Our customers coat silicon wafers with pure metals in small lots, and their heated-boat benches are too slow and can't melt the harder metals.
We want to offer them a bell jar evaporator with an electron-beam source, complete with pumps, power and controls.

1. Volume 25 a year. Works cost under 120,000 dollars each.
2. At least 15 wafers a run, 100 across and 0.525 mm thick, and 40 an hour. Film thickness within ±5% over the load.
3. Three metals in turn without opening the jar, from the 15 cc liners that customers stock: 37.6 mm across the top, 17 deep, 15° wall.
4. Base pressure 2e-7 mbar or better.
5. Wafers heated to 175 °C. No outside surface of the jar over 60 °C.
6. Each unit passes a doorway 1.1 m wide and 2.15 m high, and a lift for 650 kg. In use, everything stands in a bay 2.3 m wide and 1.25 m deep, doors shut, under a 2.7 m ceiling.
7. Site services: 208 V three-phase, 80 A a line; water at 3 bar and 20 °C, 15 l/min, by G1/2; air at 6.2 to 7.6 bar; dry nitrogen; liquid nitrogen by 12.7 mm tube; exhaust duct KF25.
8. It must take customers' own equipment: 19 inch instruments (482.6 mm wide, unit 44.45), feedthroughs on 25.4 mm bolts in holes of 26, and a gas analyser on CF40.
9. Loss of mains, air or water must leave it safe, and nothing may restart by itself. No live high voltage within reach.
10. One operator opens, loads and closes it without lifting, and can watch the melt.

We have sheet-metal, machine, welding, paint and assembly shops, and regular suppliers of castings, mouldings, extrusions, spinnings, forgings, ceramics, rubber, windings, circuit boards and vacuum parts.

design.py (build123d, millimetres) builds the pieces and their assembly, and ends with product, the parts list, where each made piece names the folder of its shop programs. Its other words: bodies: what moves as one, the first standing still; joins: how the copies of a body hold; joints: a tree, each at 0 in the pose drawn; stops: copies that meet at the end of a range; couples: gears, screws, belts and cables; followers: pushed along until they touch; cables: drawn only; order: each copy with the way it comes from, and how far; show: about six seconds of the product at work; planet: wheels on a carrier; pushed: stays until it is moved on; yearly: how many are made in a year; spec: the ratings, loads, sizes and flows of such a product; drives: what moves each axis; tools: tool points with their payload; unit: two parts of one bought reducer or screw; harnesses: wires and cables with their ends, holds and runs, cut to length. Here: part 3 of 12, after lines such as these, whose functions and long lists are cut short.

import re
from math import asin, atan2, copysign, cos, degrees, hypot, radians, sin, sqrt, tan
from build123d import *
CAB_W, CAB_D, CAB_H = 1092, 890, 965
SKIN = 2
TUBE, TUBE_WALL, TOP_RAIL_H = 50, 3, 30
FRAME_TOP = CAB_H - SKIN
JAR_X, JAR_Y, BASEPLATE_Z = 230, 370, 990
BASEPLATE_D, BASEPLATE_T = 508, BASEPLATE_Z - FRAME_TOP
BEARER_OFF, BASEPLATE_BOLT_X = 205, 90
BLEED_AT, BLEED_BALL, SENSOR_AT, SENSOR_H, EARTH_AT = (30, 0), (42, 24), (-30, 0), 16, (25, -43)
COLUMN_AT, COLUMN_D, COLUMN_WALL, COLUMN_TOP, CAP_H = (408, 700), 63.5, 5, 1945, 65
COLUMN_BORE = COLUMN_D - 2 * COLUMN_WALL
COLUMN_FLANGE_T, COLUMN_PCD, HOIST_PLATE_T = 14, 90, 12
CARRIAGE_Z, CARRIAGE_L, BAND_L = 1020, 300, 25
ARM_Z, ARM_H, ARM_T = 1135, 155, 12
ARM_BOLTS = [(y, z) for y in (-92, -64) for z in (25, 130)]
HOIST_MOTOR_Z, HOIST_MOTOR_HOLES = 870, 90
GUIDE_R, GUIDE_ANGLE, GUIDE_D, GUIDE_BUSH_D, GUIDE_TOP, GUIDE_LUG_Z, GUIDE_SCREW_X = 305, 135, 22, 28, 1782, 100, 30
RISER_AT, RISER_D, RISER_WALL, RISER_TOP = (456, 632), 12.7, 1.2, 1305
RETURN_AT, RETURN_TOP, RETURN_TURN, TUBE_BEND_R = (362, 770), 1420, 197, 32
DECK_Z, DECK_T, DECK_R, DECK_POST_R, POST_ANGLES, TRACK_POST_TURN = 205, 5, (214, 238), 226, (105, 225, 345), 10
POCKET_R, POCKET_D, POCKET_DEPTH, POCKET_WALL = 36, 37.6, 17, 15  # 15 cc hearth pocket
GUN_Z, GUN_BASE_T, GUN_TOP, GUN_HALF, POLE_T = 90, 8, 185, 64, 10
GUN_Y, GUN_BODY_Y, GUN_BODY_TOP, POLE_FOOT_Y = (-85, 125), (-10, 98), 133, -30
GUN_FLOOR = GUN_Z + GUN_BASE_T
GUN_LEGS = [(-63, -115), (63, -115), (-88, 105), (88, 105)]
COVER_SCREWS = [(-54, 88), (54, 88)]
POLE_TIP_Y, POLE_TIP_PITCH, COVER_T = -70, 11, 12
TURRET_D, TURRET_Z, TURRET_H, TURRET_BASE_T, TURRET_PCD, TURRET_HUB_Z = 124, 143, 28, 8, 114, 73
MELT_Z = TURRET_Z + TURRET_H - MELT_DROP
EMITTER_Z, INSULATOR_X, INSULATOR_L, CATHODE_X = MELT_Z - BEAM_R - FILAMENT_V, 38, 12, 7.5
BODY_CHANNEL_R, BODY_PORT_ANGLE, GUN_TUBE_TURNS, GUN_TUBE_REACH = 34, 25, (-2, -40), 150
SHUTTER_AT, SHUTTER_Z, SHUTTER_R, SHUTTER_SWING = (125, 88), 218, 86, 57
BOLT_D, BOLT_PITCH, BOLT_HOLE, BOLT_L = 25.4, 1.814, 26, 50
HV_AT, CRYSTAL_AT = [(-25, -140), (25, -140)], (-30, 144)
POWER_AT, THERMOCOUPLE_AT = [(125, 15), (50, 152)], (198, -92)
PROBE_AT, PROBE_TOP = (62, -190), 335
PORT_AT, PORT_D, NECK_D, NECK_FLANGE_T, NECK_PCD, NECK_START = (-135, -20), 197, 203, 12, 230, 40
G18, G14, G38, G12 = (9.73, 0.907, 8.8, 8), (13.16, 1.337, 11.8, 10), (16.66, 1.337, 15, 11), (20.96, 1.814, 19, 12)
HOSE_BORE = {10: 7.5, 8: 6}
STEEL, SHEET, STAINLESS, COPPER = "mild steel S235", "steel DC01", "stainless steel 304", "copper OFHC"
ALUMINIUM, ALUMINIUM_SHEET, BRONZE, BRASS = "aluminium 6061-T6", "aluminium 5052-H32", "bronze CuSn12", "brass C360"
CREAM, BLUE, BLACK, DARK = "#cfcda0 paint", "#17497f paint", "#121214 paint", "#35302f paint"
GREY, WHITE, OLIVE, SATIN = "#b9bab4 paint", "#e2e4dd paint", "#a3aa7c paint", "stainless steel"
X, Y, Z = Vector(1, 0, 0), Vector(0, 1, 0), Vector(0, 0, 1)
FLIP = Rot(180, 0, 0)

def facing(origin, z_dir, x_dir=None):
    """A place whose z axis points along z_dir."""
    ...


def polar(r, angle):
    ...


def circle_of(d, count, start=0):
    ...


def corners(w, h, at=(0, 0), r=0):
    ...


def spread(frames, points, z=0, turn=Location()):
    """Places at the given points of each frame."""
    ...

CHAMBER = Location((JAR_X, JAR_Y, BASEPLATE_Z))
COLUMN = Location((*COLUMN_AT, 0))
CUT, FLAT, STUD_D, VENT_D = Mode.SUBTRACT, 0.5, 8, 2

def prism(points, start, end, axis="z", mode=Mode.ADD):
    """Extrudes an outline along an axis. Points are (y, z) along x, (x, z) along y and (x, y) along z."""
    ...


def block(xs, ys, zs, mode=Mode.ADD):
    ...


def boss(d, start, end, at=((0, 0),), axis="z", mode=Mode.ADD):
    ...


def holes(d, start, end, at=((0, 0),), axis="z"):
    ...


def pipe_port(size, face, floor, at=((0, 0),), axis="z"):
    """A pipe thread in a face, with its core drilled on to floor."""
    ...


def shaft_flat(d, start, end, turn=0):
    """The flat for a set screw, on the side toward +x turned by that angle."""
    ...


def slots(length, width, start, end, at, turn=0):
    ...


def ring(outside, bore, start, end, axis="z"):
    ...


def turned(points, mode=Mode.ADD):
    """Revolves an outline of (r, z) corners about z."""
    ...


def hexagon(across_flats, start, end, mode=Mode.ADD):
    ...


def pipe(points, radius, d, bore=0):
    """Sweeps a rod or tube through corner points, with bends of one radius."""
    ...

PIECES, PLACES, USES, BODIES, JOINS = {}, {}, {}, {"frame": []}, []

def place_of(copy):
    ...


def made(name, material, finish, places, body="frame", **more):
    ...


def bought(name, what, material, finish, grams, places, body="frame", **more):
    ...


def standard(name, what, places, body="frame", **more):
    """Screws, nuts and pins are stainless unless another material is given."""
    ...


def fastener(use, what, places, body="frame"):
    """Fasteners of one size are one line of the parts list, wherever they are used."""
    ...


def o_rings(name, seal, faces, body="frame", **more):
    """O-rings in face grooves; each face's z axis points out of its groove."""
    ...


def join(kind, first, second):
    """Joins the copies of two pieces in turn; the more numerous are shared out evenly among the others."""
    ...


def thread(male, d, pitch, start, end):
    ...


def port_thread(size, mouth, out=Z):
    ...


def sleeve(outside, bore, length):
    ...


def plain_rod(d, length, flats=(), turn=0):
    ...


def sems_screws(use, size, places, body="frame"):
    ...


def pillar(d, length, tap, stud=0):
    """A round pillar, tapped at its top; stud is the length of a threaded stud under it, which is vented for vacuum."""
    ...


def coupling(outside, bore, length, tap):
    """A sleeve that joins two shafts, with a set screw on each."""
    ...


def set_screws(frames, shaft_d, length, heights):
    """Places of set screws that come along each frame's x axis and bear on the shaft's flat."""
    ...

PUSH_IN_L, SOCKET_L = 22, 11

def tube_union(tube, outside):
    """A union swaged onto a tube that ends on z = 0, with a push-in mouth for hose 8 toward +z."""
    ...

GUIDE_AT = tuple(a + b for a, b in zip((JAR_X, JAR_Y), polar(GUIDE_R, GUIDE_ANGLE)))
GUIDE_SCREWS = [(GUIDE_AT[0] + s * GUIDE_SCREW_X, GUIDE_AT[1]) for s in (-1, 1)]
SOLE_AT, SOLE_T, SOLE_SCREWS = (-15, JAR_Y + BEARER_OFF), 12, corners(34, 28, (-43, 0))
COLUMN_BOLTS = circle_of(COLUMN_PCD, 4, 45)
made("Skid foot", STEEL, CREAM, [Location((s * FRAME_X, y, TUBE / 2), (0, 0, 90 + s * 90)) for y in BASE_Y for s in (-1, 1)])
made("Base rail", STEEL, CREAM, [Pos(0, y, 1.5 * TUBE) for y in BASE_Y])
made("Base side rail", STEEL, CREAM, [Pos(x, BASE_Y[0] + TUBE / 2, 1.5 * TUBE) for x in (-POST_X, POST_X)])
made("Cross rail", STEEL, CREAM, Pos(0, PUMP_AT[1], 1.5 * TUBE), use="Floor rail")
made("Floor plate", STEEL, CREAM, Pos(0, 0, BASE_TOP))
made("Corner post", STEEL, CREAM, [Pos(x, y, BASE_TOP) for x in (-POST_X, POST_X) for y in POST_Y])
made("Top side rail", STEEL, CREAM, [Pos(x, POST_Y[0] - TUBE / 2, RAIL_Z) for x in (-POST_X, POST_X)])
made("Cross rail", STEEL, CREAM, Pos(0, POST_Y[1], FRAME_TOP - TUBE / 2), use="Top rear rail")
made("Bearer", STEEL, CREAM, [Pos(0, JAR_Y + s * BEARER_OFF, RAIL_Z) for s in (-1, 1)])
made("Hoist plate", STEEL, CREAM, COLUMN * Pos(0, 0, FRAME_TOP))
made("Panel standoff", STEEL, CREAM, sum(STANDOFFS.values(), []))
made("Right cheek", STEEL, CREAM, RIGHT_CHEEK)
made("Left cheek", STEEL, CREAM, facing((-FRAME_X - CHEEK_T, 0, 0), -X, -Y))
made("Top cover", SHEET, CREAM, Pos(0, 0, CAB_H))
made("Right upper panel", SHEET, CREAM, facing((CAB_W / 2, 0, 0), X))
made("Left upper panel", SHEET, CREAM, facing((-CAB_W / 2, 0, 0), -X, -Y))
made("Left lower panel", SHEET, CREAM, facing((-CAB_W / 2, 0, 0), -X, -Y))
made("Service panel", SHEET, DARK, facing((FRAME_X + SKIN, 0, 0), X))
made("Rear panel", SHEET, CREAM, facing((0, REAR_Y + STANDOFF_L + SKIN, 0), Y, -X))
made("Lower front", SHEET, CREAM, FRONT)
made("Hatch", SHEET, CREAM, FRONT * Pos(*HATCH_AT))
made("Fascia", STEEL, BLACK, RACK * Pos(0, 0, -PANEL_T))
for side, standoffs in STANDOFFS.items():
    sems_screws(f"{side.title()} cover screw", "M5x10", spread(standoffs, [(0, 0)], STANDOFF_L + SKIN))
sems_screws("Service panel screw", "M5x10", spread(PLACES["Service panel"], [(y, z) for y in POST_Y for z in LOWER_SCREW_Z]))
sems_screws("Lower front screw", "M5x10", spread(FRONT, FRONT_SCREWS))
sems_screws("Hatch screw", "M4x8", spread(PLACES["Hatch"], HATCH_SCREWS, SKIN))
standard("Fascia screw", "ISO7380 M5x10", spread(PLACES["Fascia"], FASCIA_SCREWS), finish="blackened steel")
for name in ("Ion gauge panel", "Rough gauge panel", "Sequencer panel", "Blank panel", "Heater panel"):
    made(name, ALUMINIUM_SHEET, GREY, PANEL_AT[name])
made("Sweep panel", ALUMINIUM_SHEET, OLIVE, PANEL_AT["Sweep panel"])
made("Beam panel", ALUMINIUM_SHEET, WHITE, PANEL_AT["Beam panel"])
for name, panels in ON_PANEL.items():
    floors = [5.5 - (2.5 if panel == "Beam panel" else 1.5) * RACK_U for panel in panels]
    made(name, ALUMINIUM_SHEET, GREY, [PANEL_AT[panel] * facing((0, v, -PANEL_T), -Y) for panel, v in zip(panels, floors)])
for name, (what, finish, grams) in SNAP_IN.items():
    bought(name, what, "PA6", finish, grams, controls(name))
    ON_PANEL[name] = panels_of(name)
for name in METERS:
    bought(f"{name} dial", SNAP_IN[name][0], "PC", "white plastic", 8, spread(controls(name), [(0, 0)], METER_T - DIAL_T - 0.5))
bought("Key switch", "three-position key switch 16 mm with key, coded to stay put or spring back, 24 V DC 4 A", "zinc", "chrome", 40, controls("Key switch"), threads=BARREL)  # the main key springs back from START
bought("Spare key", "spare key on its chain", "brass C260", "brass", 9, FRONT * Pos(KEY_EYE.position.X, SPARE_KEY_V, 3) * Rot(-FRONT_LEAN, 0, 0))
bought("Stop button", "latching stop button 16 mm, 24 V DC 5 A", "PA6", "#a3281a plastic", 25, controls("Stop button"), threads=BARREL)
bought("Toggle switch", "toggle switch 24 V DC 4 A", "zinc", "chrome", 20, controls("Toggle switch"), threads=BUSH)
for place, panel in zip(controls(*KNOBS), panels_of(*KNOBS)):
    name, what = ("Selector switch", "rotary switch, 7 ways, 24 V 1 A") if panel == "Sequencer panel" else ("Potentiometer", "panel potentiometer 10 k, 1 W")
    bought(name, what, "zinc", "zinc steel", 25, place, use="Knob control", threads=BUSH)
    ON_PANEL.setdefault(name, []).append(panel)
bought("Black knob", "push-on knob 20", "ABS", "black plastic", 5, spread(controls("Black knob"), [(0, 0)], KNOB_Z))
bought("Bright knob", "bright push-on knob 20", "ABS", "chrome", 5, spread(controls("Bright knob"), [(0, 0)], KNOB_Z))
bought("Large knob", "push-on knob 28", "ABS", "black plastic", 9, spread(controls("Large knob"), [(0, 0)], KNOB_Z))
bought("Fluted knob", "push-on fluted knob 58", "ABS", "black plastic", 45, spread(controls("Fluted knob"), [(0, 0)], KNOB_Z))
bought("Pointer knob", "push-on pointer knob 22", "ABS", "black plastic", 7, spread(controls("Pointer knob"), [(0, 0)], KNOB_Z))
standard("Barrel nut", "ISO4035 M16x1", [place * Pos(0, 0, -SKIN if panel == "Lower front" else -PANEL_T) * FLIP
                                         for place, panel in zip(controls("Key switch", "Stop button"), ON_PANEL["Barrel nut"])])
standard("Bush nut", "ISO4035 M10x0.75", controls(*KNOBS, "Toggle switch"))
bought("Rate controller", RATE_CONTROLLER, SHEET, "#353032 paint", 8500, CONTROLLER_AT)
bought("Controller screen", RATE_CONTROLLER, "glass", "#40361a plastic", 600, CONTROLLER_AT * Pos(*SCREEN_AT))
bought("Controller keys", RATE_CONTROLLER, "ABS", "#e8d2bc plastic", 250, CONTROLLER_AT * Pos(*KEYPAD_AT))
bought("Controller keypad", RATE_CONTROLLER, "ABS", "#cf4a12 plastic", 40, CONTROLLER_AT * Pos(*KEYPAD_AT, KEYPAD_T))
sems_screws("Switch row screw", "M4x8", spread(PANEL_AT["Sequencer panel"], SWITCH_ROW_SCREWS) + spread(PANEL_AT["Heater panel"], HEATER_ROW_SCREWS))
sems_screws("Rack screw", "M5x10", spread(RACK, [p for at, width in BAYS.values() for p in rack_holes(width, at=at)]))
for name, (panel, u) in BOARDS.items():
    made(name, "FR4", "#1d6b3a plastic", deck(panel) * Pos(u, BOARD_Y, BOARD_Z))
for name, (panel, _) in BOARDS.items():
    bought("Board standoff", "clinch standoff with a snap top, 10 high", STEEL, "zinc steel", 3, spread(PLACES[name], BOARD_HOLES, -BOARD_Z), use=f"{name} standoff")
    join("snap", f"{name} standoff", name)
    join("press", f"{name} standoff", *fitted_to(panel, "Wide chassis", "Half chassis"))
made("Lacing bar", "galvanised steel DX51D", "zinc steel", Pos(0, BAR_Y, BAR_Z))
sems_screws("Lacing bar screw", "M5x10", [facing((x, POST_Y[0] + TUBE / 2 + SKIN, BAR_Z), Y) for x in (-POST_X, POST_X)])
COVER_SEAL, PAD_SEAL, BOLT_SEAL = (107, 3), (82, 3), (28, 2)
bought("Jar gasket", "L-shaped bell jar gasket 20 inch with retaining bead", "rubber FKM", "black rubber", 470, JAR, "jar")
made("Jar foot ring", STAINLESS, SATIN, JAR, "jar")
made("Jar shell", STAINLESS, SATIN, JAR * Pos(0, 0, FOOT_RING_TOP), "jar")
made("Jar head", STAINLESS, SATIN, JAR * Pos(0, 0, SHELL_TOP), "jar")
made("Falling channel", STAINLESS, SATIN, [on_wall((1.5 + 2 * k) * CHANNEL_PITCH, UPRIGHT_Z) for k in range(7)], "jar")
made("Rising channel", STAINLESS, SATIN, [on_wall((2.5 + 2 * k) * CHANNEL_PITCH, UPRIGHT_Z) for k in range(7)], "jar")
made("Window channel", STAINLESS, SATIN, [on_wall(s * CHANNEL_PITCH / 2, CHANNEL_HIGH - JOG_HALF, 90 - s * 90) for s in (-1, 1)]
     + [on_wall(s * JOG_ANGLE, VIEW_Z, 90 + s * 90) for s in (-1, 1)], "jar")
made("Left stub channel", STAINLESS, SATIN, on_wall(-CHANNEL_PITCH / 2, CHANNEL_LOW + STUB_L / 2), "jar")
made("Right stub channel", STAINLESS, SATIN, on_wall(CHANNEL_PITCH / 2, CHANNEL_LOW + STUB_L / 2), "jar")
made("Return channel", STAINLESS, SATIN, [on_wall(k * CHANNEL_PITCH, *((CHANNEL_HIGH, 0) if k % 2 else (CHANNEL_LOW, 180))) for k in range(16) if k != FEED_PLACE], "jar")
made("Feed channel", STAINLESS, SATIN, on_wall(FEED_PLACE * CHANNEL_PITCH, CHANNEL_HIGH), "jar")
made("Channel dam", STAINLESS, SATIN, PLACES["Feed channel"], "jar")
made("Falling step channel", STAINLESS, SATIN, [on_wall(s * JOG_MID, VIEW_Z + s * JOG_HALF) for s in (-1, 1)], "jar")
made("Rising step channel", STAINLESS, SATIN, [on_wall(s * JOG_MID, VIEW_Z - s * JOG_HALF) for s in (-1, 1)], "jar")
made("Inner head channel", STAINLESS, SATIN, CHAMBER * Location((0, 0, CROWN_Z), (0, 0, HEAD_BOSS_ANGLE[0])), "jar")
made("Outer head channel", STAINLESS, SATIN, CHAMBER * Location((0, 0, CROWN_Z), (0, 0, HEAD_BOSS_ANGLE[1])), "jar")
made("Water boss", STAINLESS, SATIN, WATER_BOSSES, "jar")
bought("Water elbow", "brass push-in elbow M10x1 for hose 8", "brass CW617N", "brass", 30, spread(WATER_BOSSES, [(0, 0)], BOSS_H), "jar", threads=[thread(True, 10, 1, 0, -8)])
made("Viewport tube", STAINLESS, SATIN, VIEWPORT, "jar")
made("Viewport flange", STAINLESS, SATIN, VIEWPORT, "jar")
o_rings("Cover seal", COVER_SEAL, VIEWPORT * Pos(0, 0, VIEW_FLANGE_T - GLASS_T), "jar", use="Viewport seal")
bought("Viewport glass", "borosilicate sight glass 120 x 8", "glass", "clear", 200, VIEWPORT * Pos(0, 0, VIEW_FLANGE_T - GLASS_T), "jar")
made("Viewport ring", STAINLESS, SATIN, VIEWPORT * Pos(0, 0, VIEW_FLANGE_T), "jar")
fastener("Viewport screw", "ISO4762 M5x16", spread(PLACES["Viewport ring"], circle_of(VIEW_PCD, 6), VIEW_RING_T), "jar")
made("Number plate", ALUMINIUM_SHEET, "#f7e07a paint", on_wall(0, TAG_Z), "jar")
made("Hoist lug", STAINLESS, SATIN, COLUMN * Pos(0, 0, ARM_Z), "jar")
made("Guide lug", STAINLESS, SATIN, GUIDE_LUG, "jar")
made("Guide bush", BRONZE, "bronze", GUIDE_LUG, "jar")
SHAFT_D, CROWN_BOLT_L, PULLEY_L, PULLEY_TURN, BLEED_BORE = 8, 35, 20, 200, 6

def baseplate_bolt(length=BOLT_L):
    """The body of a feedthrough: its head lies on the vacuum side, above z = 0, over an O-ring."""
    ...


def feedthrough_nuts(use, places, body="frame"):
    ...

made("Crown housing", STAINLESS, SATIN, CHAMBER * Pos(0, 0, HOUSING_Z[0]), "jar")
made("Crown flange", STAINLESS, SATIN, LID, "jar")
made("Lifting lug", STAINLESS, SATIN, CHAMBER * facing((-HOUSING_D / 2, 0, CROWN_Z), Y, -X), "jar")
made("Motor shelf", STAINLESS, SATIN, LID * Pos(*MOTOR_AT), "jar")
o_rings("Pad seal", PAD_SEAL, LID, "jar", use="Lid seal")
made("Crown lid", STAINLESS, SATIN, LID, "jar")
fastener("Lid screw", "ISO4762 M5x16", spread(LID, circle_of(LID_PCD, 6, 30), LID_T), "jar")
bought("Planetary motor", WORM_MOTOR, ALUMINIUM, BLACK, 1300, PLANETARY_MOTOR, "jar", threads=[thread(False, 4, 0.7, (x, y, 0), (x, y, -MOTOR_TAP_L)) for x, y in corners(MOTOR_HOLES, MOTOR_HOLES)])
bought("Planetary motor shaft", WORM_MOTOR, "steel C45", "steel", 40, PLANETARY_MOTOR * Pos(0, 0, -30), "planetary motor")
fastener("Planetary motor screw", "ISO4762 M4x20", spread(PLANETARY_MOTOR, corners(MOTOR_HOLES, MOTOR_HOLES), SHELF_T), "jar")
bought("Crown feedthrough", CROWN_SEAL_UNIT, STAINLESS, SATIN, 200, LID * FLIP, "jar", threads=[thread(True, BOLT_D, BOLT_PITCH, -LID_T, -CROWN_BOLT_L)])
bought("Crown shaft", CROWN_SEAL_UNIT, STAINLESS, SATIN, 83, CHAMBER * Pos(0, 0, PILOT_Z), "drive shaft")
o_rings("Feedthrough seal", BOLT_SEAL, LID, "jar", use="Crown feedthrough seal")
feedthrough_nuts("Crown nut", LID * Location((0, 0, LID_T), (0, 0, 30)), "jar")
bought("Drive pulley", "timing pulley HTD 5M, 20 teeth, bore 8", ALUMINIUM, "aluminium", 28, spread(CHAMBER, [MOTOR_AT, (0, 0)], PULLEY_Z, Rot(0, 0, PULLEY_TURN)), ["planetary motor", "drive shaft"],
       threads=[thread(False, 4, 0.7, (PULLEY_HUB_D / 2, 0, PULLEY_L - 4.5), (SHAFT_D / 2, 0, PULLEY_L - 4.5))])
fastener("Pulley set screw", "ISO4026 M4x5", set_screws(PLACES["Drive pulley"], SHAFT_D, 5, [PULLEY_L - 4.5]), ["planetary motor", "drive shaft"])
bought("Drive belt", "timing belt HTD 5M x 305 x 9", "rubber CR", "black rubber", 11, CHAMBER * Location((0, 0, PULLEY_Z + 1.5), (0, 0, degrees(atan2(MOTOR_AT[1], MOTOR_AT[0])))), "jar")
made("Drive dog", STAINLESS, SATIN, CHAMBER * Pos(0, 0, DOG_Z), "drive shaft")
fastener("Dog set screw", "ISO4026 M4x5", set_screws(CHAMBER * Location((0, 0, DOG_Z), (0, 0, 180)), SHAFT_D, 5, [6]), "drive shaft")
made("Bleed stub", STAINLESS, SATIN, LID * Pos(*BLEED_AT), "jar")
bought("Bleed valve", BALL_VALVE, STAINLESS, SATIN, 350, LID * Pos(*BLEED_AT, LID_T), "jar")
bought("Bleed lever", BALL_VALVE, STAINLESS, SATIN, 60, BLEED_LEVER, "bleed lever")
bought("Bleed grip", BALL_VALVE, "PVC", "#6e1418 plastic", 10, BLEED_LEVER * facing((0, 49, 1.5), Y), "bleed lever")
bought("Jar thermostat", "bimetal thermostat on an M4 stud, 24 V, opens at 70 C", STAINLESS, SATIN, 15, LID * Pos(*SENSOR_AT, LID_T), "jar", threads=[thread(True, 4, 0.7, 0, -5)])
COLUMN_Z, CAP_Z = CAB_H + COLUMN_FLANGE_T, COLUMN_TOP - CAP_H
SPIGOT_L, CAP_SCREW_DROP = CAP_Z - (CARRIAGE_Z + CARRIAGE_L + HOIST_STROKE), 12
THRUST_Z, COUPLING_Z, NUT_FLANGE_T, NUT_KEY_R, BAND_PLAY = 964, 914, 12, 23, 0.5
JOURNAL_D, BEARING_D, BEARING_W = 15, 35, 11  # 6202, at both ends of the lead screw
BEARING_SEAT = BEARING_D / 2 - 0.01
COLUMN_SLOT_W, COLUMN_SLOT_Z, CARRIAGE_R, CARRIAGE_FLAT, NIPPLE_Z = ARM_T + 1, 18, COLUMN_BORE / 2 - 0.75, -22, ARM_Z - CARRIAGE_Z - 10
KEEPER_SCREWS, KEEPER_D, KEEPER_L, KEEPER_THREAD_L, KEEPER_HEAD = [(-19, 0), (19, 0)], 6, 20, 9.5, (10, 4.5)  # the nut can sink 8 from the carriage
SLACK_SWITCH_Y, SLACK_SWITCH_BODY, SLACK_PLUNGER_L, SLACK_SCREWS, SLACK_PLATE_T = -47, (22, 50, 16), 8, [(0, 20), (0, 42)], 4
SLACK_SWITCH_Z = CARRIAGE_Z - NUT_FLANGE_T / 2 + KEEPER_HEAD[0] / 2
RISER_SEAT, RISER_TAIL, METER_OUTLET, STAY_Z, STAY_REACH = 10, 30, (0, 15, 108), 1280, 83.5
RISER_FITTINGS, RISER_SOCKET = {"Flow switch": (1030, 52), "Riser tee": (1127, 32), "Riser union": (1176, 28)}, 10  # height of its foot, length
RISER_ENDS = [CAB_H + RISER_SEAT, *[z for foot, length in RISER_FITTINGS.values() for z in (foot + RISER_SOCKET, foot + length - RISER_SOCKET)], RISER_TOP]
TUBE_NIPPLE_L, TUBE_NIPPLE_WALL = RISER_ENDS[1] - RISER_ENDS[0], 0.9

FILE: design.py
def make_column_foot():
    seat = THRUST_Z - CAB_H
    with BuildPart() as part:
        turned([(14, -14), (25, -14), (25, 0), (55, 0), (55, COLUMN_FLANGE_T), (36, COLUMN_FLANGE_T), (36, 30), (COLUMN_D / 2, 30),
                (COLUMN_D / 2, COLUMN_FLANGE_T), (BEARING_SEAT, COLUMN_FLANGE_T), (BEARING_SEAT, seat), (14, seat)])
        holes(9, 0, COLUMN_FLANGE_T, COLUMN_BOLTS)
    return part.part


def make_hoist_column():
    length = CAP_Z - COLUMN_Z
    with BuildPart() as part:
        ring(COLUMN_D, COLUMN_BORE, 0, length)
        half, low = COLUMN_SLOT_W / 2, COLUMN_SLOT_Z
        prism([(-half, low, 6), (half, low, 6), (half, length), (-half, length)], -COLUMN_D, 0, "y", CUT)
        holes(5.5, -COLUMN_D, COLUMN_D, [(0, length - CAP_SCREW_DROP)], "x")
    return part.part


def make_column_cap():
    spigot = COLUMN_BORE / 2 - 0.05
    with BuildPart() as part:
        turned([(0, 5), (12.5, 5), (12.5, BEARING_W - SPIGOT_L), (BEARING_SEAT, BEARING_W - SPIGOT_L), (BEARING_SEAT, -SPIGOT_L), (spigot - 1, -SPIGOT_L), (spigot, 2 - SPIGOT_L), (spigot, 0),
                (COLUMN_D / 2, 0), (COLUMN_D / 2, CAP_H, 2), (0, CAP_H)])
        for s in (-1, 1):
            holes(5, s * 10, s * spigot, [(0, -CAP_SCREW_DROP)], "x")
    return part.part


def make_hoist_carriage():
    seat, r = 23.04, CARRIAGE_R
    with BuildPart() as part:
        turned([(15, 0), (seat, 0), (seat, BAND_L), (r, BAND_L), (r, CARRIAGE_L - BAND_L), (seat, CARRIAGE_L - BAND_L), (seat, CARRIAGE_L), (12, CARRIAGE_L), (12, 42), (15, 42)])
        block((-r, r), (-r, CARRIAGE_FLAT), (ARM_Z - CARRIAGE_Z, ARM_Z - CARRIAGE_Z + ARM_H), CUT)
        holes(6, -r, 0, [(0, NIPPLE_Z)], "y")
        holes(5, 0, KEEPER_THREAD_L + 2.5, KEEPER_SCREWS)
    return part.part


def make_grease_nipple():  # reached through the column's slot; it feeds the lead screw above its nut
    with BuildPart() as part:
        turned([(0, -5), (3, -5), (3, 3), (2.4, 5.5), (3.25, 7.5, 1.5), (2, 10), (0, 10)])
        hexagon(7, 0, 3)
    return part.part


def make_carriage_band():
    return sleeve(COLUMN_BORE - BAND_PLAY, 46, BAND_L)


def make_hoist_arm():
    with BuildPart() as part:
        prism([(-110, 0, 6), (CARRIAGE_FLAT, 0), (CARRIAGE_FLAT, ARM_H), (-110, ARM_H, 6)], -ARM_T / 2, ARM_T / 2)
        holes(11, -ARM_T, ARM_T, ARM_BOLTS)
    return part.part


def make_lead_screw():
    shoulder, top = THRUST_Z + 11, CAP_Z - SPIGOT_L
    with BuildPart() as part:
        boss(JOURNAL_D, COUPLING_Z + 1 - shoulder, top + BEARING_W + 2 - shoulder)
        boss(20, 0, top - 0.5 - shoulder)
        shaft_flat(JOURNAL_D, COUPLING_Z - shoulder, COUPLING_Z + 20 - shoulder, 180)
    return part.part


def make_lead_nut():
    """The carriage stands on it, and two shoulder screws keep it captive. Once the jar is down, or held up, its key leaves the slack switch, which stops the motor."""
    with BuildPart() as part:
        turned([(10.05, -NUT_FLANGE_T), (25, -NUT_FLANGE_T), (25, 0), (14.5, 0), (14.5, 37), (12.5, 40), (10.05, 40)])
        block((-25, 25), (-25, -NUT_KEY_R), (-NUT_FLANGE_T, 0), CUT)
        holes(5, -NUT_KEY_R, 11 - NUT_KEY_R, [(0, -NUT_FLANGE_T / 2)], "y")
        holes(KEEPER_D + 0.6, -NUT_FLANGE_T, 0, KEEPER_SCREWS)
    return part.part


def make_shoulder_screw():
    with BuildPart() as part:
        boss(KEEPER_HEAD[0], 0, KEEPER_HEAD[1])
        boss(KEEPER_D, -KEEPER_L, 0)
        boss(5, -KEEPER_L - KEEPER_THREAD_L, 0)
        hexagon(3, 2, KEEPER_HEAD[1], CUT)
    return part.part


def make_slack_switch_plate():
    half, top = SLACK_SWITCH_BODY[0] / 2 + 1, ARM_Z + 14 - SLACK_SWITCH_Z
    with BuildPart() as part:
        prism([(-half, SLACK_PLUNGER_L, 3), (half, SLACK_PLUNGER_L, 3), (half, top, 3), (-half, top, 3)], -SLACK_PLATE_T, 0)
        holes(4, -SLACK_PLATE_T, 0, SLACK_SCREWS)
    return part.part


def make_slack_switch():  # its plunger is pressed home, and the contact opens 2 further out
    w, h, t = SLACK_SWITCH_BODY
    with BuildPart() as part:
        prism(corners(w, h, (0, SLACK_PLUNGER_L + h / 2), 2), 0, t)
        boss(8, 0, SLACK_PLUNGER_L, [(0, t / 2)], "y")
        boss(16, 0, 2, [(0, t / 2)], "y")
        holes(4.3, 0, t, SLACK_SCREWS)
    return part.part


def make_screw_bearing_outer():
    return sleeve(BEARING_D, 22, BEARING_W)


def make_screw_bearing_inner():
    return sleeve(21.4, JOURNAL_D, BEARING_W)


def make_hoist_coupling():
    return coupling(32, JOURNAL_D, 50, 6)


def make_motor_pillar():
    return pillar(16, FRAME_TOP - HOIST_PLATE_T - HOIST_MOTOR_Z, 8)


def make_hoist_motor():
    with BuildPart() as part:
        prism(corners(110, 110, r=8), -10, 0)
        turned([(0, -260), (45, -260, 8), (45, -85), (48, -85), (48, -10), (0, -10)])
        block((-80, -40), (-30, 30), (-190, -115))
        holes(JOURNAL_D + 0.1, -30, 0)
        holes(9, -10, 0, corners(HOIST_MOTOR_HOLES, HOIST_MOTOR_HOLES))
    return part.part


def make_hoist_motor_shaft():
    length = COUPLING_Z - 1 - HOIST_MOTOR_Z + 30
    return plain_rod(JOURNAL_D, length, [(length - 20, length)], 180)


def make_guide_sole_plate():
    x, y = SOLE_AT
    with BuildPart() as part:
        prism(corners(144, 60, (0, 5), 2), 0, SOLE_T)
        holes(BASEPLATE_D + 2, 0, SOLE_T, [(JAR_X - x, JAR_Y - y)])
        holes(6.6, 0, SOLE_T, SOLE_SCREWS)
        holes(11, SOLE_T / 2, SOLE_T, SOLE_SCREWS)
        holes(6, 0, SOLE_T, [(u - x, v - y) for u, v in GUIDE_SCREWS])
        holes(6, 0, SOLE_T, [(u, 0) for u, _ in SOLE_SCREWS[:2]])  # jacking holes, to set the rod plumb
    return part.part


def make_guide_foot():
    with BuildPart() as part:
        prism(corners(2 * GUIDE_SCREW_X + 20, 40, r=4), 0, 10)
        boss(34, 10, 24)
        holes(18, 0, 24)
        holes(6.6, 0, 10, [(-GUIDE_SCREW_X, 0), (GUIDE_SCREW_X, 0)])
    return part.part


def make_guide_rod():
    top, r = GUIDE_TOP - CAB_H - SOLE_T, GUIDE_D / 2
    with BuildPart() as part:
        turned([(0, 1), (8.5, 1), (9.015, 3), (9.015, 24), (r, 24), (r, top - 2), (r - 1, top), (0, top)])
    return part.part


def make_riser_fitting():
    with BuildPart() as part:
        boss(12, -SKIN - HOIST_PLATE_T, 0)
        boss(10.8, -RISER_TAIL, 0)
        hexagon(19, 0, 26)
        holes(HOSE_BORE[8], -RISER_TAIL, RISER_SEAT)
        holes(RISER_D, RISER_SEAT, 26)
    return part.part


def make_tube_nipple():
    return sleeve(RISER_D, RISER_D - 2 * TUBE_NIPPLE_WALL, TUBE_NIPPLE_L)


def make_water_riser():
    return sleeve(RISER_D, RISER_D - 2 * RISER_WALL, RISER_TOP - RISER_ENDS[6])


RETURN_RISE, RETURN_DROP = RETURN_TOP - TUBE_BEND_R - CAB_H - RISER_SEAT, 30


def make_return_riser():  # its hook carries the jar's return hose
    with BuildPart() as part:
        with BuildLine(Plane.XZ) as path:
            Line((0, 0), (0, RETURN_RISE))
            CenterArc((TUBE_BEND_R, RETURN_RISE), TUBE_BEND_R, 0, 180)
            Line((2 * TUBE_BEND_R, RETURN_RISE), (2 * TUBE_BEND_R, RETURN_RISE - RETURN_DROP))
        with BuildSketch() as section:
            Circle(RISER_D / 2)
            Circle(RISER_D / 2 - RISER_WALL, mode=CUT)
        sweep(section.sketch, path.wire())
    return part.part


def make_riser_stay():  # its fork takes a knock on the riser
    with BuildPart() as part:
        prism([(0, -11), (STAY_REACH + 12, -11, 2), (STAY_REACH + 12, 11, 2), (0, 11)], 0, 4)
        holes(COLUMN_D, 0, 4)
        slots(RISER_D + 42, RISER_D + 0.8, 0, 4, [(STAY_REACH + 20, 0)])
    return part.part


def make_return_union():
    return tube_union(RISER_D, 21)


def riser_sockets(length):
    holes(9, 0, length)
    for start in (0, length - RISER_SOCKET):
        holes(RISER_D, start, start + RISER_SOCKET)


def make_flow_switch():
    length = RISER_FITTINGS["Flow switch"][1]
    with BuildPart() as part:
        turned([(0, 0), (16, 0, 4), (16, length, 4), (0, length)])
        riser_sockets(length)
    return part.part


def make_riser_tee():
    foot, length = RISER_FITTINGS["Riser tee"]
    with BuildPart() as part:
        hexagon(19, 0, length)
        boss(RISER_D, length, RISER_ENDS[5] - foot)
        boss(16, 0, 24, [(0, length / 2)], "x")
        holes(8, 0, 20, [(0, length / 2)], "x")
        holes(9, 0, RISER_ENDS[5] - foot)
        holes(RISER_D, 0, RISER_SOCKET)
    return part.part


def make_riser_union():
    length = RISER_FITTINGS["Riser union"][1]
    with BuildPart() as part:
        hexagon(22, 0, length)
        riser_sockets(length)
    return part.part

def make_flow_meter():
    _, back, outlet = METER_OUTLET
    with BuildPart() as part:
        prism(corners(26, 2 * back, r=4), -10, 125)
        hexagon(19, 125, 155)
        with Locations(facing((13, 0, 100), X)):
            add(flow_meter_handle())
        holes(RISER_D, -10, 0)
        holes(8, 0, outlet + 8)
        pipe_port(G14, back, 0, [(0, outlet)], "y")
    return part.part


def flow_meter_handle():
    with BuildPart() as part:
        turned([(0, 0), (4, 0), (4, 12), (7, 14), (7, 34, 3), (0, 34)])
    return part.part


LEAD_SCREW, HOIST_MOTOR = "lead screw Tr20x4 with flanged bronze nut", "geared motor 208 V 186 W, 350 rpm, 4.3 N m, with brake and rotary limit switches"
CARRIAGE, HOIST_MOTOR_AT, RISER = COLUMN * Pos(0, 0, CARRIAGE_Z), COLUMN * Pos(0, 0, HOIST_MOTOR_Z), Location((*RISER_AT, 0))
made("Column foot", STAINLESS, SATIN, COLUMN * Pos(0, 0, CAB_H))
made("Hoist column", STAINLESS, SATIN, COLUMN * Pos(0, 0, COLUMN_Z))
made("Riser stay", STAINLESS, SATIN, [COLUMN * Location((0, 0, STAY_Z), (0, 0, degrees(atan2(y - COLUMN_AT[1], x - COLUMN_AT[0])))) for x, y in (RISER_AT, RETURN_AT)])
made("Column cap", STAINLESS, SATIN, COLUMN * Pos(0, 0, CAP_Z))
sems_screws("Column cap screw", "M5x10", [COLUMN * facing((s * COLUMN_D / 2, 0, CAP_Z - CAP_SCREW_DROP), s * X) for s in (-1, 1)])
fastener("Column bolt", "ISO4762 M8x25", spread(COLUMN, COLUMN_BOLTS, COLUMN_Z))
made("Hoist carriage", STEEL, "zinc steel", CARRIAGE, "jar")
made("Carriage band", BRONZE, "bronze", [CARRIAGE, CARRIAGE * Pos(0, 0, CARRIAGE_L) * FLIP], "jar")
bought("Grease nipple", "grease nipple DIN 71412 A, M6", STEEL, "zinc steel", 3, CARRIAGE * facing((0, -CARRIAGE_R, NIPPLE_Z), -Y), "jar", threads=[thread(True, 6, 1, 0, -5)])
# The arm is bolted up with the jar lying on its gasket, centred on the track. The motor stops when the nut has sunk about 4 clear, so the jar seats by its own weight.
made("Hoist arm", STEEL, "zinc steel", COLUMN * facing((0, 0, ARM_Z), X), "jar")
fastener("Arm bolt", "ISO4762 M10x25", spread(PLACES["Hoist arm"], ARM_BOLTS, ARM_T / 2), "jar")
bought("Lead screw", LEAD_SCREW, "steel C45", "steel", 1900, COLUMN * Pos(0, 0, THRUST_Z + 11), "hoist screw")
bought("Lead nut", LEAD_SCREW, BRONZE, "bronze", 280, CARRIAGE, "jar", threads=[thread(False, 5, 0.8, *[(0, depth - NUT_KEY_R, -NUT_FLANGE_T / 2) for depth in (0, 11)])])
# The key runs in the column's slot, so that the nut can't turn, and its head holds the slack switch shut
for use, places in (("Nut key", CARRIAGE * facing((0, -NUT_KEY_R - KEEPER_L, -NUT_FLANGE_T / 2), -Y)), ("Keeper screw", spread(CARRIAGE, KEEPER_SCREWS, -KEEPER_L, FLIP))):
    bought("Shoulder screw", "shoulder screw ISO 7379, 6 x 20, M5, class 12.9", "alloy steel 42CrMo4", "blackened steel", 8, places, "jar", use=use,
           threads=[thread(True, 5, 0.8, -KEEPER_L, -KEEPER_L - KEEPER_THREAD_L)])
SLACK_SWITCH = COLUMN * facing((ARM_T / 2, SLACK_SWITCH_Y, SLACK_SWITCH_Z), -X, -Y)
made("Slack switch plate", STEEL, "zinc steel", SLACK_SWITCH, "jar")
bought("Slack switch", "sealed plunger limit switch 22 x 50 x 16 with lead, 24 V 2 A", "zinc", "black paint", 90, SLACK_SWITCH, "jar")
fastener("Slack switch screw", "ISO4762 M4x20", spread(SLACK_SWITCH, SLACK_SCREWS, SLACK_SWITCH_BODY[2]), "jar")
standard("Screw bearing outer", "BEARING 6202", [COLUMN * Pos(0, 0, z) for z in (THRUST_Z, CAP_Z - SPIGOT_L)])
standard("Screw bearing inner", "BEARING 6202", PLACES["Screw bearing outer"], "hoist screw")
made("Hoist coupling", "steel C45", "blackened steel", COLUMN * Location((0, 0, COUPLING_Z), (0, 0, 180)), "hoist screw")
fastener("Hoist set screw", "ISO4026 M6x8", set_screws(PLACES["Hoist coupling"], JOURNAL_D, 8, [-12.5, 12.5]), "hoist screw")
made("Motor pillar", STEEL, CREAM, spread(COLUMN, corners(HOIST_MOTOR_HOLES, HOIST_MOTOR_HOLES), FRAME_TOP - HOIST_PLATE_T, FLIP))
bought("Hoist motor", HOIST_MOTOR, ALUMINIUM, "dark grey paint", 7500, HOIST_MOTOR_AT)
bought("Hoist motor shaft", HOIST_MOTOR, "steel C45", "steel", 100, HOIST_MOTOR_AT * Pos(0, 0, -30), "hoist screw")
fastener("Hoist motor bolt", "ISO4762 M8x25", spread(HOIST_MOTOR_AT, corners(HOIST_MOTOR_HOLES, HOIST_MOTOR_HOLES), -10, FLIP))
made("Guide sole plate", ALUMINIUM, "aluminium", Pos(*SOLE_AT, CAB_H))
fastener("Sole plate screw", "ISO4762 M6x20", spread(PLACES["Guide sole plate"], SOLE_SCREWS, SOLE_T / 2))
made("Guide foot", ALUMINIUM, "aluminium", Pos(*GUIDE_AT, CAB_H + SOLE_T))
made("Guide rod", STAINLESS, SATIN, Pos(*GUIDE_AT, CAB_H + SOLE_T))
fastener("Guide foot screw", "ISO4762 M6x20", spread(Location(), GUIDE_SCREWS, CAB_H + SOLE_T + 10))
bought("Riser fitting", "bulkhead fitting M12x1, compression 12.7 to push-in 8", STAINLESS, SATIN, 60, spread(Location(), [RISER_AT, RETURN_AT], CAB_H),
       threads=[thread(True, 12, 1, 0, -SKIN - HOIST_PLATE_T)])
made("Tube nipple", STAINLESS, SATIN, [RISER * Pos(0, 0, z) for z in RISER_ENDS[0:4:2]], use="Riser nipple")
made("Water riser", STAINLESS, SATIN, RISER * Pos(0, 0, RISER_ENDS[6]))
made("Return riser", STAINLESS, SATIN, Location((*RETURN_AT, CAB_H + RISER_SEAT), (0, 0, RETURN_TURN)))
bought("Return union", "compression union 12.7 to push-in 8", STAINLESS, SATIN, 55, place_of("Return riser-1") * Pos(2 * TUBE_BEND_R, 0, RETURN_RISE - RETURN_DROP) * FLIP)
RISER_PLACE = {name: RISER * Pos(0, 0, foot) for name, (foot, _) in RISER_FITTINGS.items()}
bought("Flow switch", "in-line piston flow switch with reed contact, 24 V, makes at 1.5 l/min, compression ends 12.7", "brass CW617N", "black paint", 180, RISER_PLACE["Flow switch"])
bought("Riser tee", "capped compression tee 12.7 with a tube end on its run", STAINLESS, "blackened steel", 70, RISER_PLACE["Riser tee"])
bought("Riser union", "compression union 12.7", STAINLESS, SATIN, 65, RISER_PLACE["Riser union"])
bought("Flow meter", "water flow meter with needle valve, 10 l/min", "PSU", "#cfcfae plastic", 250, RISER * Pos(0, 0, RISER_TOP), threads=[port_thread(G14, METER_OUTLET, Y)])
for pair in (("Hoist column", "Column foot"), ("Riser stay", "Hoist column"), ("Hoist arm", "Hoist carriage"), ("Slack switch plate", "Hoist arm"), ("Motor pillar", "Hoist plate")):
    join("weld", *pair)
for pair in (("Carriage band", "Hoist carriage"), ("Guide rod", "Guide foot"), ("Screw bearing outer-1", "Column foot"), ("Screw bearing outer-2", "Column cap"),
             ("Screw bearing inner", "Lead screw")):
    join("press", *pair)
RISER_STACK = ["Riser fitting-1", "Riser nipple-1", "Flow switch", "Riser nipple-2", "Riser tee", "Riser union", "Water riser", "Flow meter"]
for fitting, tube in ((0, 1), (2, 1), (2, 3), (4, 3), (5, 4), (5, 6), (7, 6)):
    join("crimp", RISER_STACK[fitting], RISER_STACK[tube])
for name in ("Riser fitting-2", "Return union"):
    join("crimp", name, "Return riser")
join("rests", "Hoist carriage", "Lead nut")


# ---------------------------------------------------------------- baseplate and feedthroughs

TURRET_AT = (0, POCKET_R)
BODY_PORTS = [Pos(*TURRET_AT) * Pos(*polar(BODY_CHANNEL_R, s * BODY_PORT_ANGLE)) * Rot(0, 0, turn) for s, turn in zip((1, -1), GUN_TUBE_TURNS)]
GUN_WATER_AT = [tuple((port * Pos(GUN_TUBE_REACH, 0)).position)[:2] for port in BODY_PORTS]
GUN_TUBE_D, GUN_TUBE_BORE, GUN_TUBE_FOOT, GUN_TUBE_BEND_R = 9.5, 7.5, 14, 24
FEEDTHROUGHS = [TURRET_AT, SHUTTER_AT, *HV_AT, CRYSTAL_AT, *POWER_AT, *GUN_WATER_AT, THERMOCOUPLE_AT]
DECK_POSTS = [polar(DECK_POST_R, angle) for angle in POST_ANGLES]
NECK_BOLTS = circle_of(NECK_PCD, 6, NECK_START)
BASEPLATE_BOLTS = corners(2 * BASEPLATE_BOLT_X, 2 * BEARER_OFF)
TURRET_SHAFT_D, TURRET_SHAFT_Z, UNION_L = 12.7, (-135, 115), 110
CRYSTAL_HEAD, CRYSTAL_RUN, CRYSTAL_RUN_Z, CRYSTAL_BORE = (-150, -10, 295), 72, 130, 3.4  # beside the gun, 40 degrees above the melt and clear of its cover's shadow
CRYSTAL_FOOT = Location((*CRYSTAL_AT, 0), (0, 0, degrees(atan2(CRYSTAL_AT[1], CRYSTAL_AT[0])) - 90))
LIFTING_TAPS, TAP_DEPTH, SCREEN_SEAT_D, SCREEN_T = [(24, -215), (24, 215)], 18, 202, 1.5
HV_FOOT, HV_TOP, STUD_L, LUG_T = -BOLT_L - 55, 85, 12, 2
CRYSTAL_TUBES, CRYSTAL_TUBE_D, PIN_TOP, PIN_FOOT, POWER_PINS = [(-7, 0), (7, 0)], 4.8, 40, -BOLT_L - 25, circle_of(14, 4, 45)
CRYSTAL_ENDS = [(*at, PIN_FOOT - drop) for at, drop in zip(CRYSTAL_TUBES, (0, 40))]  # staggered, for a spanner on each union
# The gun's water goes up the lance and comes back round it, through the union's two galleries
UNION_BOLT_L, UNION_D, UNION_SEAL, UNION_SEAL_Z, FEED_Z, RETURN_Z = 40, 23, (20, 2), (-46, -66, -86), -76, -56
COLLAR_Z, COLLAR_W, COLLAR_FACE, COLLAR_SCREW_Z, COLLAR_TURN, COUPLING_TURN = (-101, -41), 29, 26, -95, 35, 45
LANCE_D, LANCE_WALL, LANCE_FOOT, RETURN_BORE = 8, 0.5, -69, 11


def make_baseplate():
    with BuildPart() as part:
        boss(BASEPLATE_D, -BASEPLATE_T, 0)
        holes(PORT_D, -BASEPLATE_T, 0, [PORT_AT])
        holes(SCREEN_SEAT_D, -SCREEN_T, 0, [PORT_AT])
        holes(BOLT_HOLE, -BASEPLATE_T, 0, FEEDTHROUGHS)
        holes(STUD_D, -TAP_DEPTH, 0, GUN_LEGS + DECK_POSTS + LIFTING_TAPS)
        holes(8, -BASEPLATE_T, TAP_DEPTH - BASEPLATE_T, BASEPLATE_BOLTS + [(PORT_AT[0] + x, PORT_AT[1] + y) for x, y in NECK_BOLTS])
    return part.part


def make_port_screen():  # keeps flakes and screws out of the valve
    inner, pitch, width = PORT_D / 2 - 4, 10, 8
    with BuildPart() as part:
        boss(SCREEN_SEAT_D - 0.6, -SCREEN_T, 0)
        for y in range(pitch // 2, int(inner) - pitch // 2, pitch):
            length = round(sqrt((inner - width / 2) ** 2 - y**2) + width / 2 - 2)
            slots(length, width, -SCREEN_T, 0, corners(length + 4, 2 * y))
    return part.part


def make_water_feedthrough():
    with BuildPart() as part:
        baseplate_bolt()
        hexagon(17, 10, GUN_TUBE_FOOT + SOCKET_L)
        boss(17, -BOLT_L - SOCKET_L, -BOLT_L)
        holes(GUN_TUBE_BORE, -BOLT_L - SOCKET_L, GUN_TUBE_FOOT)
        holes(GUN_TUBE_D, GUN_TUBE_FOOT, GUN_TUBE_FOOT + SOCKET_L)
    return part.part


def make_thermocouple():
    """Its tip stands just before the wafers' lowest place, in the same lamp light."""
    x, y = (a - b for a, b in zip(PROBE_AT, THERMOCOUPLE_AT))
    with BuildPart() as part:
        baseplate_bolt()
        boss(8, -BOLT_L - SENSOR_H, -BOLT_L)
        pipe([(0, 0, 5), (0, 0, 30), (x, y, 75), (x, y, PROBE_TOP)], 15, 3)
    return part.part


def make_power_feedthrough():
    with BuildPart() as part:
        baseplate_bolt()
        boss(7, -BOLT_L - 10, 22, POWER_PINS)
        boss(2.4, PIN_FOOT, PIN_TOP, POWER_PINS)
    return part.part


def make_high_voltage_feedthrough():
    with BuildPart() as part:
        baseplate_bolt()
        for s in (-1, 1):  # spanner flats
            block((s * 18, s * 20), (-10, 10), (3, 10), CUT)
        boss(16, HV_FOOT, HV_TOP)
        for z in (34, 46, 58, 70, -BOLT_L - 14, -BOLT_L - 28, -BOLT_L - 42):
            boss(23, z, z + 5)
        holes(6, HV_FOOT, HV_TOP)
    return part.part


def make_feedthrough_conductor():
    with BuildPart() as part:
        boss(6, HV_FOOT - STUD_L, HV_TOP)
        prism(corners(10, 10), HV_TOP, EMITTER_Z + 7)
        holes(4, -5, 5, [(0, EMITTER_Z)], "x")
    return part.part


def make_crystal_sensor():
    """Its two water tubes are bent round the gun, and hold the crystal toward the melt."""
    head, melt = ((CRYSTAL_FOOT.inverse() * Pos(*at)).position for at in (CRYSTAL_HEAD, (0, 0, MELT_Z)))
    onward = Vector(head.X + CRYSTAL_RUN, head.Y).normalized()
    with BuildPart() as part:
        baseplate_bolt()
        with Locations(Plane(head, z_dir=melt - head)):
            Cylinder(14, 18)
            Cylinder(11, 8, mode=CUT)  # water room
            with Locations((0, 0, 9)):
                Cylinder(7.1, 2, mode=CUT)  # seat of a 14 mm crystal
        for x, _, foot in CRYSTAL_ENDS:
            top, z = head - onward * x, CRYSTAL_RUN_Z + x
            holes(CRYSTAL_BORE + 0.4, PIN_FOOT, 30, [(x, 0)])
            holes(CRYSTAL_BORE + 0.4, head.Z - 20, head.Z, [(top.X, top.Y)])
            pipe([(x, 0, foot), (x, 0, z), (-CRYSTAL_RUN, 0, z), (top.X, top.Y, z), top - 2 * Z], 25, CRYSTAL_TUBE_D, CRYSTAL_BORE)
    return part.part


def make_crystal_union():  # its PTFE ferrule slides off the tube again, so that the sensor can be drawn out
    return tube_union(CRYSTAL_TUBE_D, 13)


def make_water_union():
    with BuildPart() as part:
        baseplate_bolt(UNION_BOLT_L)
        boss(UNION_D, -UNION_L, -UNION_BOLT_L)
        holes(TURRET_SHAFT_D + 0.1, -UNION_L, 10)
        for z in UNION_SEAL_Z:
            turned(corners(UNION_D - UNION_SEAL[0], 1.4 * UNION_SEAL[1], (UNION_D / 2, z)), CUT)
        for z in (FEED_Z, RETURN_Z):
            turned(corners(4, 10, (UNION_D / 2, z)), CUT)
            holes(16.5, z - 5, z + 5)
            holes(7, -UNION_D, UNION_D, [(0, z)], "x")
        shaft_flat(UNION_D, COLLAR_SCREW_Z - 3, COLLAR_SCREW_Z + 3)
    return part.part


def collar_reliefs():
    """The collar's bore from the top: a lead-in, and a ramped relief at each port, so that the seals pass no edge."""
    bore, relief, ramp = (UNION_D + 0.1) / 2, (UNION_D + 1.6) / 2, 2
    return [(relief, COLLAR_Z[1]), (bore, COLLAR_Z[1] - ramp),
            *[at for z in (RETURN_Z, FEED_Z) for at in ((bore, z + 6.2 + ramp), (relief, z + 6.2), (relief, z - 6.2), (bore, z - 6.2 - ramp))]]


def make_water_collar():  # its ports lie on two sides, so that a spanner turns each fitting
    back = COLLAR_W / 2
    with BuildPart() as part:
        prism([(-back, -COLLAR_FACE, 2), (COLLAR_FACE, -COLLAR_FACE, 12), (COLLAR_FACE, back, 2), (-back, back, back)], *COLLAR_Z)
        holes(UNION_D + 0.1, *COLLAR_Z)
        turned([(0, COLLAR_Z[1]), *collar_reliefs(), (0, COLLAR_Z[0])], CUT)
        pipe_port(G14, COLLAR_FACE, 0, [(0, RETURN_Z)], "x")
        pipe_port(G14, -COLLAR_FACE, 0, [(0, FEED_Z)], "y")
        holes(4, 0, COLLAR_FACE, [(0, COLLAR_SCREW_Z)], "x")
    return part.part


def make_turret_shaft():
    foot, top = TURRET_SHAFT_Z
    with BuildPart() as part:
        boss(TURRET_SHAFT_D, -UNION_L, top)
        boss(SHAFT_D, foot, -UNION_L)
        holes(RETURN_BORE - 0.5, RETURN_Z - 5, top)
        holes(LANCE_D + 0.2, FEED_Z - 5, top)
        holes(7, -UNION_D, UNION_D, [(0, FEED_Z), (0, RETURN_Z)], "x")
        shaft_flat(SHAFT_D, foot, foot + 12, COUPLING_TURN)
    return part.part


BOLT_THREAD = [thread(True, BOLT_D, BOLT_PITCH, -BASEPLATE_T, -BOLT_L)]
WATER_UNION, HV_FEEDTHROUGH = "coaxial rotary water feedthrough on ball bearings, 25.4 bolt, shaft 12.7", "feedthrough 12 kV 70 A, 25.4 bolt"
COLLAR = CHAMBER * Location((*TURRET_AT, 0), (0, 0, COLLAR_TURN))
made("Baseplate", STAINLESS, SATIN, CHAMBER, threads=[thread(False, STUD_D, 1.25, (x, y, 0), (x, y, -TAP_DEPTH)) for x, y in GUN_LEGS + DECK_POSTS])
fastener("Baseplate bolt", "ISO4017 M8x20", spread(CHAMBER, BASEPLATE_BOLTS, -BASEPLATE_T - TUBE_WALL, FLIP))
o_rings("Feedthrough seal", BOLT_SEAL, spread(CHAMBER, FEEDTHROUGHS, 0, FLIP), use="Baseplate seal")
feedthrough_nuts("Baseplate nut", spread(CHAMBER, FEEDTHROUGHS, -BASEPLATE_T, FLIP))
bought("Water feedthrough", "water feedthrough, 25.4 bolt, compression 9.5 to push-in 10", STAINLESS, SATIN, 280, spread(CHAMBER, GUN_WATER_AT), threads=BOLT_THREAD)
bought("Thermocouple", "sheathed type K thermocouple 3, brazed in a 25.4 bolt", STAINLESS, SATIN, 300, CHAMBER * Pos(*THERMOCOUPLE_AT), threads=BOLT_THREAD)
bought("Power feedthrough", "four-pin feedthrough 500 V 15 A, 25.4 bolt", STAINLESS, SATIN, 220, spread(CHAMBER, POWER_AT), threads=BOLT_THREAD)
bought("High voltage feedthrough", HV_FEEDTHROUGH, "ceramic Al2O3", "white ceramic", 250, spread(CHAMBER, HV_AT), threads=BOLT_THREAD)
bought("Feedthrough conductor", HV_FEEDTHROUGH, COPPER, "copper", 80, PLACES["High voltage feedthrough"],
       threads=[thread(False, 4, 0.7, (-5, 0, EMITTER_Z), (5, 0, EMITTER_Z)), thread(True, 6, 1, HV_FOOT, HV_FOOT - STUD_L)])
bought("Crystal sensor", "water-cooled 6 MHz crystal sensor on a 25.4 bolt", STAINLESS, SATIN, 380, CHAMBER * CRYSTAL_FOOT, threads=BOLT_THREAD)
bought("Crystal union", "compression union 4.8 with PTFE ferrule to push-in 8", STAINLESS, SATIN, 25, [place_of("Crystal sensor-1") * Pos(*at) * FLIP for at in CRYSTAL_ENDS])
bought("Water union", WATER_UNION, STAINLESS, SATIN, 380, COLLAR, threads=[thread(True, BOLT_D, BOLT_PITCH, -BASEPLATE_T, -UNION_BOLT_L)])
bought("Turret shaft", WATER_UNION, STAINLESS, SATIN, 110, CHAMBER * Pos(*TURRET_AT), "turret")
standard("Union seal", "ORING {}x{}".format(*UNION_SEAL), [COLLAR * Pos(0, 0, z) for z in UNION_SEAL_Z], material="rubber EPDM")
made("Water collar", BRASS, "brass", COLLAR)
fastener("Collar set screw", "ISO4026 M4x5", set_screws(COLLAR, UNION_D, 5, [COLLAR_SCREW_Z]))
made("Port screen", STAINLESS, SATIN, CHAMBER * Pos(*PORT_AT))
join("rests", "Port screen", "Baseplate")
join("crimp", "Crystal union", "Crystal sensor")

# ---------------------------------------------------------------- electron gun

TURRET_SEAL, POCKETS = (98, 3), circle_of(2 * POCKET_R, 4)
TURRET_SCREWS = [polar(TURRET_PCD / 2, 27.5), *circle_of(TURRET_PCD, 8, 22.5)[1:]]  # one is out of step, so that the water slots meet one way only
POLE_TIP_SCREWS = [(0, s * POLE_TIP_PITCH / 2) for s in (-1, 1)]
ANODE_SCREWS, INSULATORS = [(x, EMITTER_Z + 20) for x in (-29, 29)], [(-INSULATOR_X, EMITTER_Z), (INSULATOR_X, EMITTER_Z)]
LINER_T, POCKET_CORNER, TURRET_BUSH_D = 2.4, 1, 30
SPREADER_D, SPREADER_T, HUB_SEAL, HUB_SEAL_Z = 50, 1, (TURRET_SHAFT_D, 1.8), -50

HUB_CLAMP_H, HUB_CLAMP_T, HUB_CLAMP_GAP, HUB_CLAMP_SCREWS = 14, 10, 0.5, [(-9, 0), (9, 0)]
# All 7.6 l/min run at 2.6 m/s through four grooves under each pocket in turn, and round the body in its channel
HEARTH_GROOVE_R, HEARTH_GROOVE_W, HEARTH_GROOVE_H, HEARTH_ARC = (28.5, 33.5, 38.5, 43.5), 2, 6, (60, 390)
WATER_SLOT_W, WATER_SLOT_END, RETURN_SLOT_H = 10, 40.5, 5
BODY_CHANNEL_W, BODY_CHANNEL_H, BODY_ARC = 8, 16, (BODY_PORT_ANGLE, 360 - BODY_PORT_ANGLE)
PILLAR_FRONT, EMITTER_BAY, COVER_SCREW_Z = 62, 52, 160


def side_taps(points, lift):
    for s in (-1, 1):
        holes(5, s * (GUN_HALF - 12), s * GUN_HALF, [(y, z - lift) for y, z in points], "x")


def make_gun_leg():
    return pillar(16, GUN_Z, 6, STUD_L)


def arc_groove(r, width, arc, depth, at=(0, 0)):
    """A groove in the underside, between two angles of a circle."""
    with BuildSketch(Plane((*at, 0))) as sketch:
        SlotArc(Edge.make_circle(r, start_angle=arc[0], end_angle=arc[1]), width)
    extrude(sketch.sketch, depth, dir=Z, mode=CUT)


def water_slot(angle, start, end):
    slots(WATER_SLOT_END + WATER_SLOT_W, WATER_SLOT_W, start, end, [polar(WATER_SLOT_END / 2, angle)], angle)


def make_gun_base():
    """Brazed under the body, it closes the water channel; the emitter hangs between its two prongs."""
    side, ear, front, back = GUN_HALF + POLE_T, 100, -125, GUN_Y[1]
    half = [(EMITTER_BAY, GUN_BODY_Y[0] + 1, 3), (EMITTER_BAY, front, 6), (side, front, 6), (side, 88, 4), (ear, 88, 6), (ear, back, 6)]
    with BuildPart() as part:
        prism(half + [(-x, y, r) for x, y, r in half[::-1]], 0, GUN_BASE_T)
        holes(6.6, 0, GUN_BASE_T, GUN_LEGS)
        holes(10, 0, GUN_BASE_T, COVER_SCREWS)
        holes(GUN_TUBE_D + 0.1, 0, GUN_BASE_T, [tuple(port.position)[:2] for port in BODY_PORTS])
        holes(TURRET_BUSH_D, 0, GUN_BASE_T, [TURRET_AT])
    return part.part


def gun_tube_path():
    level = (GUN_Z + GUN_TUBE_FOOT + SOCKET_L) // 2
    return [(0, 0, GUN_FLOOR), (0, 0, level), (GUN_TUBE_REACH, 0, level), (GUN_TUBE_REACH, 0, GUN_TUBE_FOOT)]
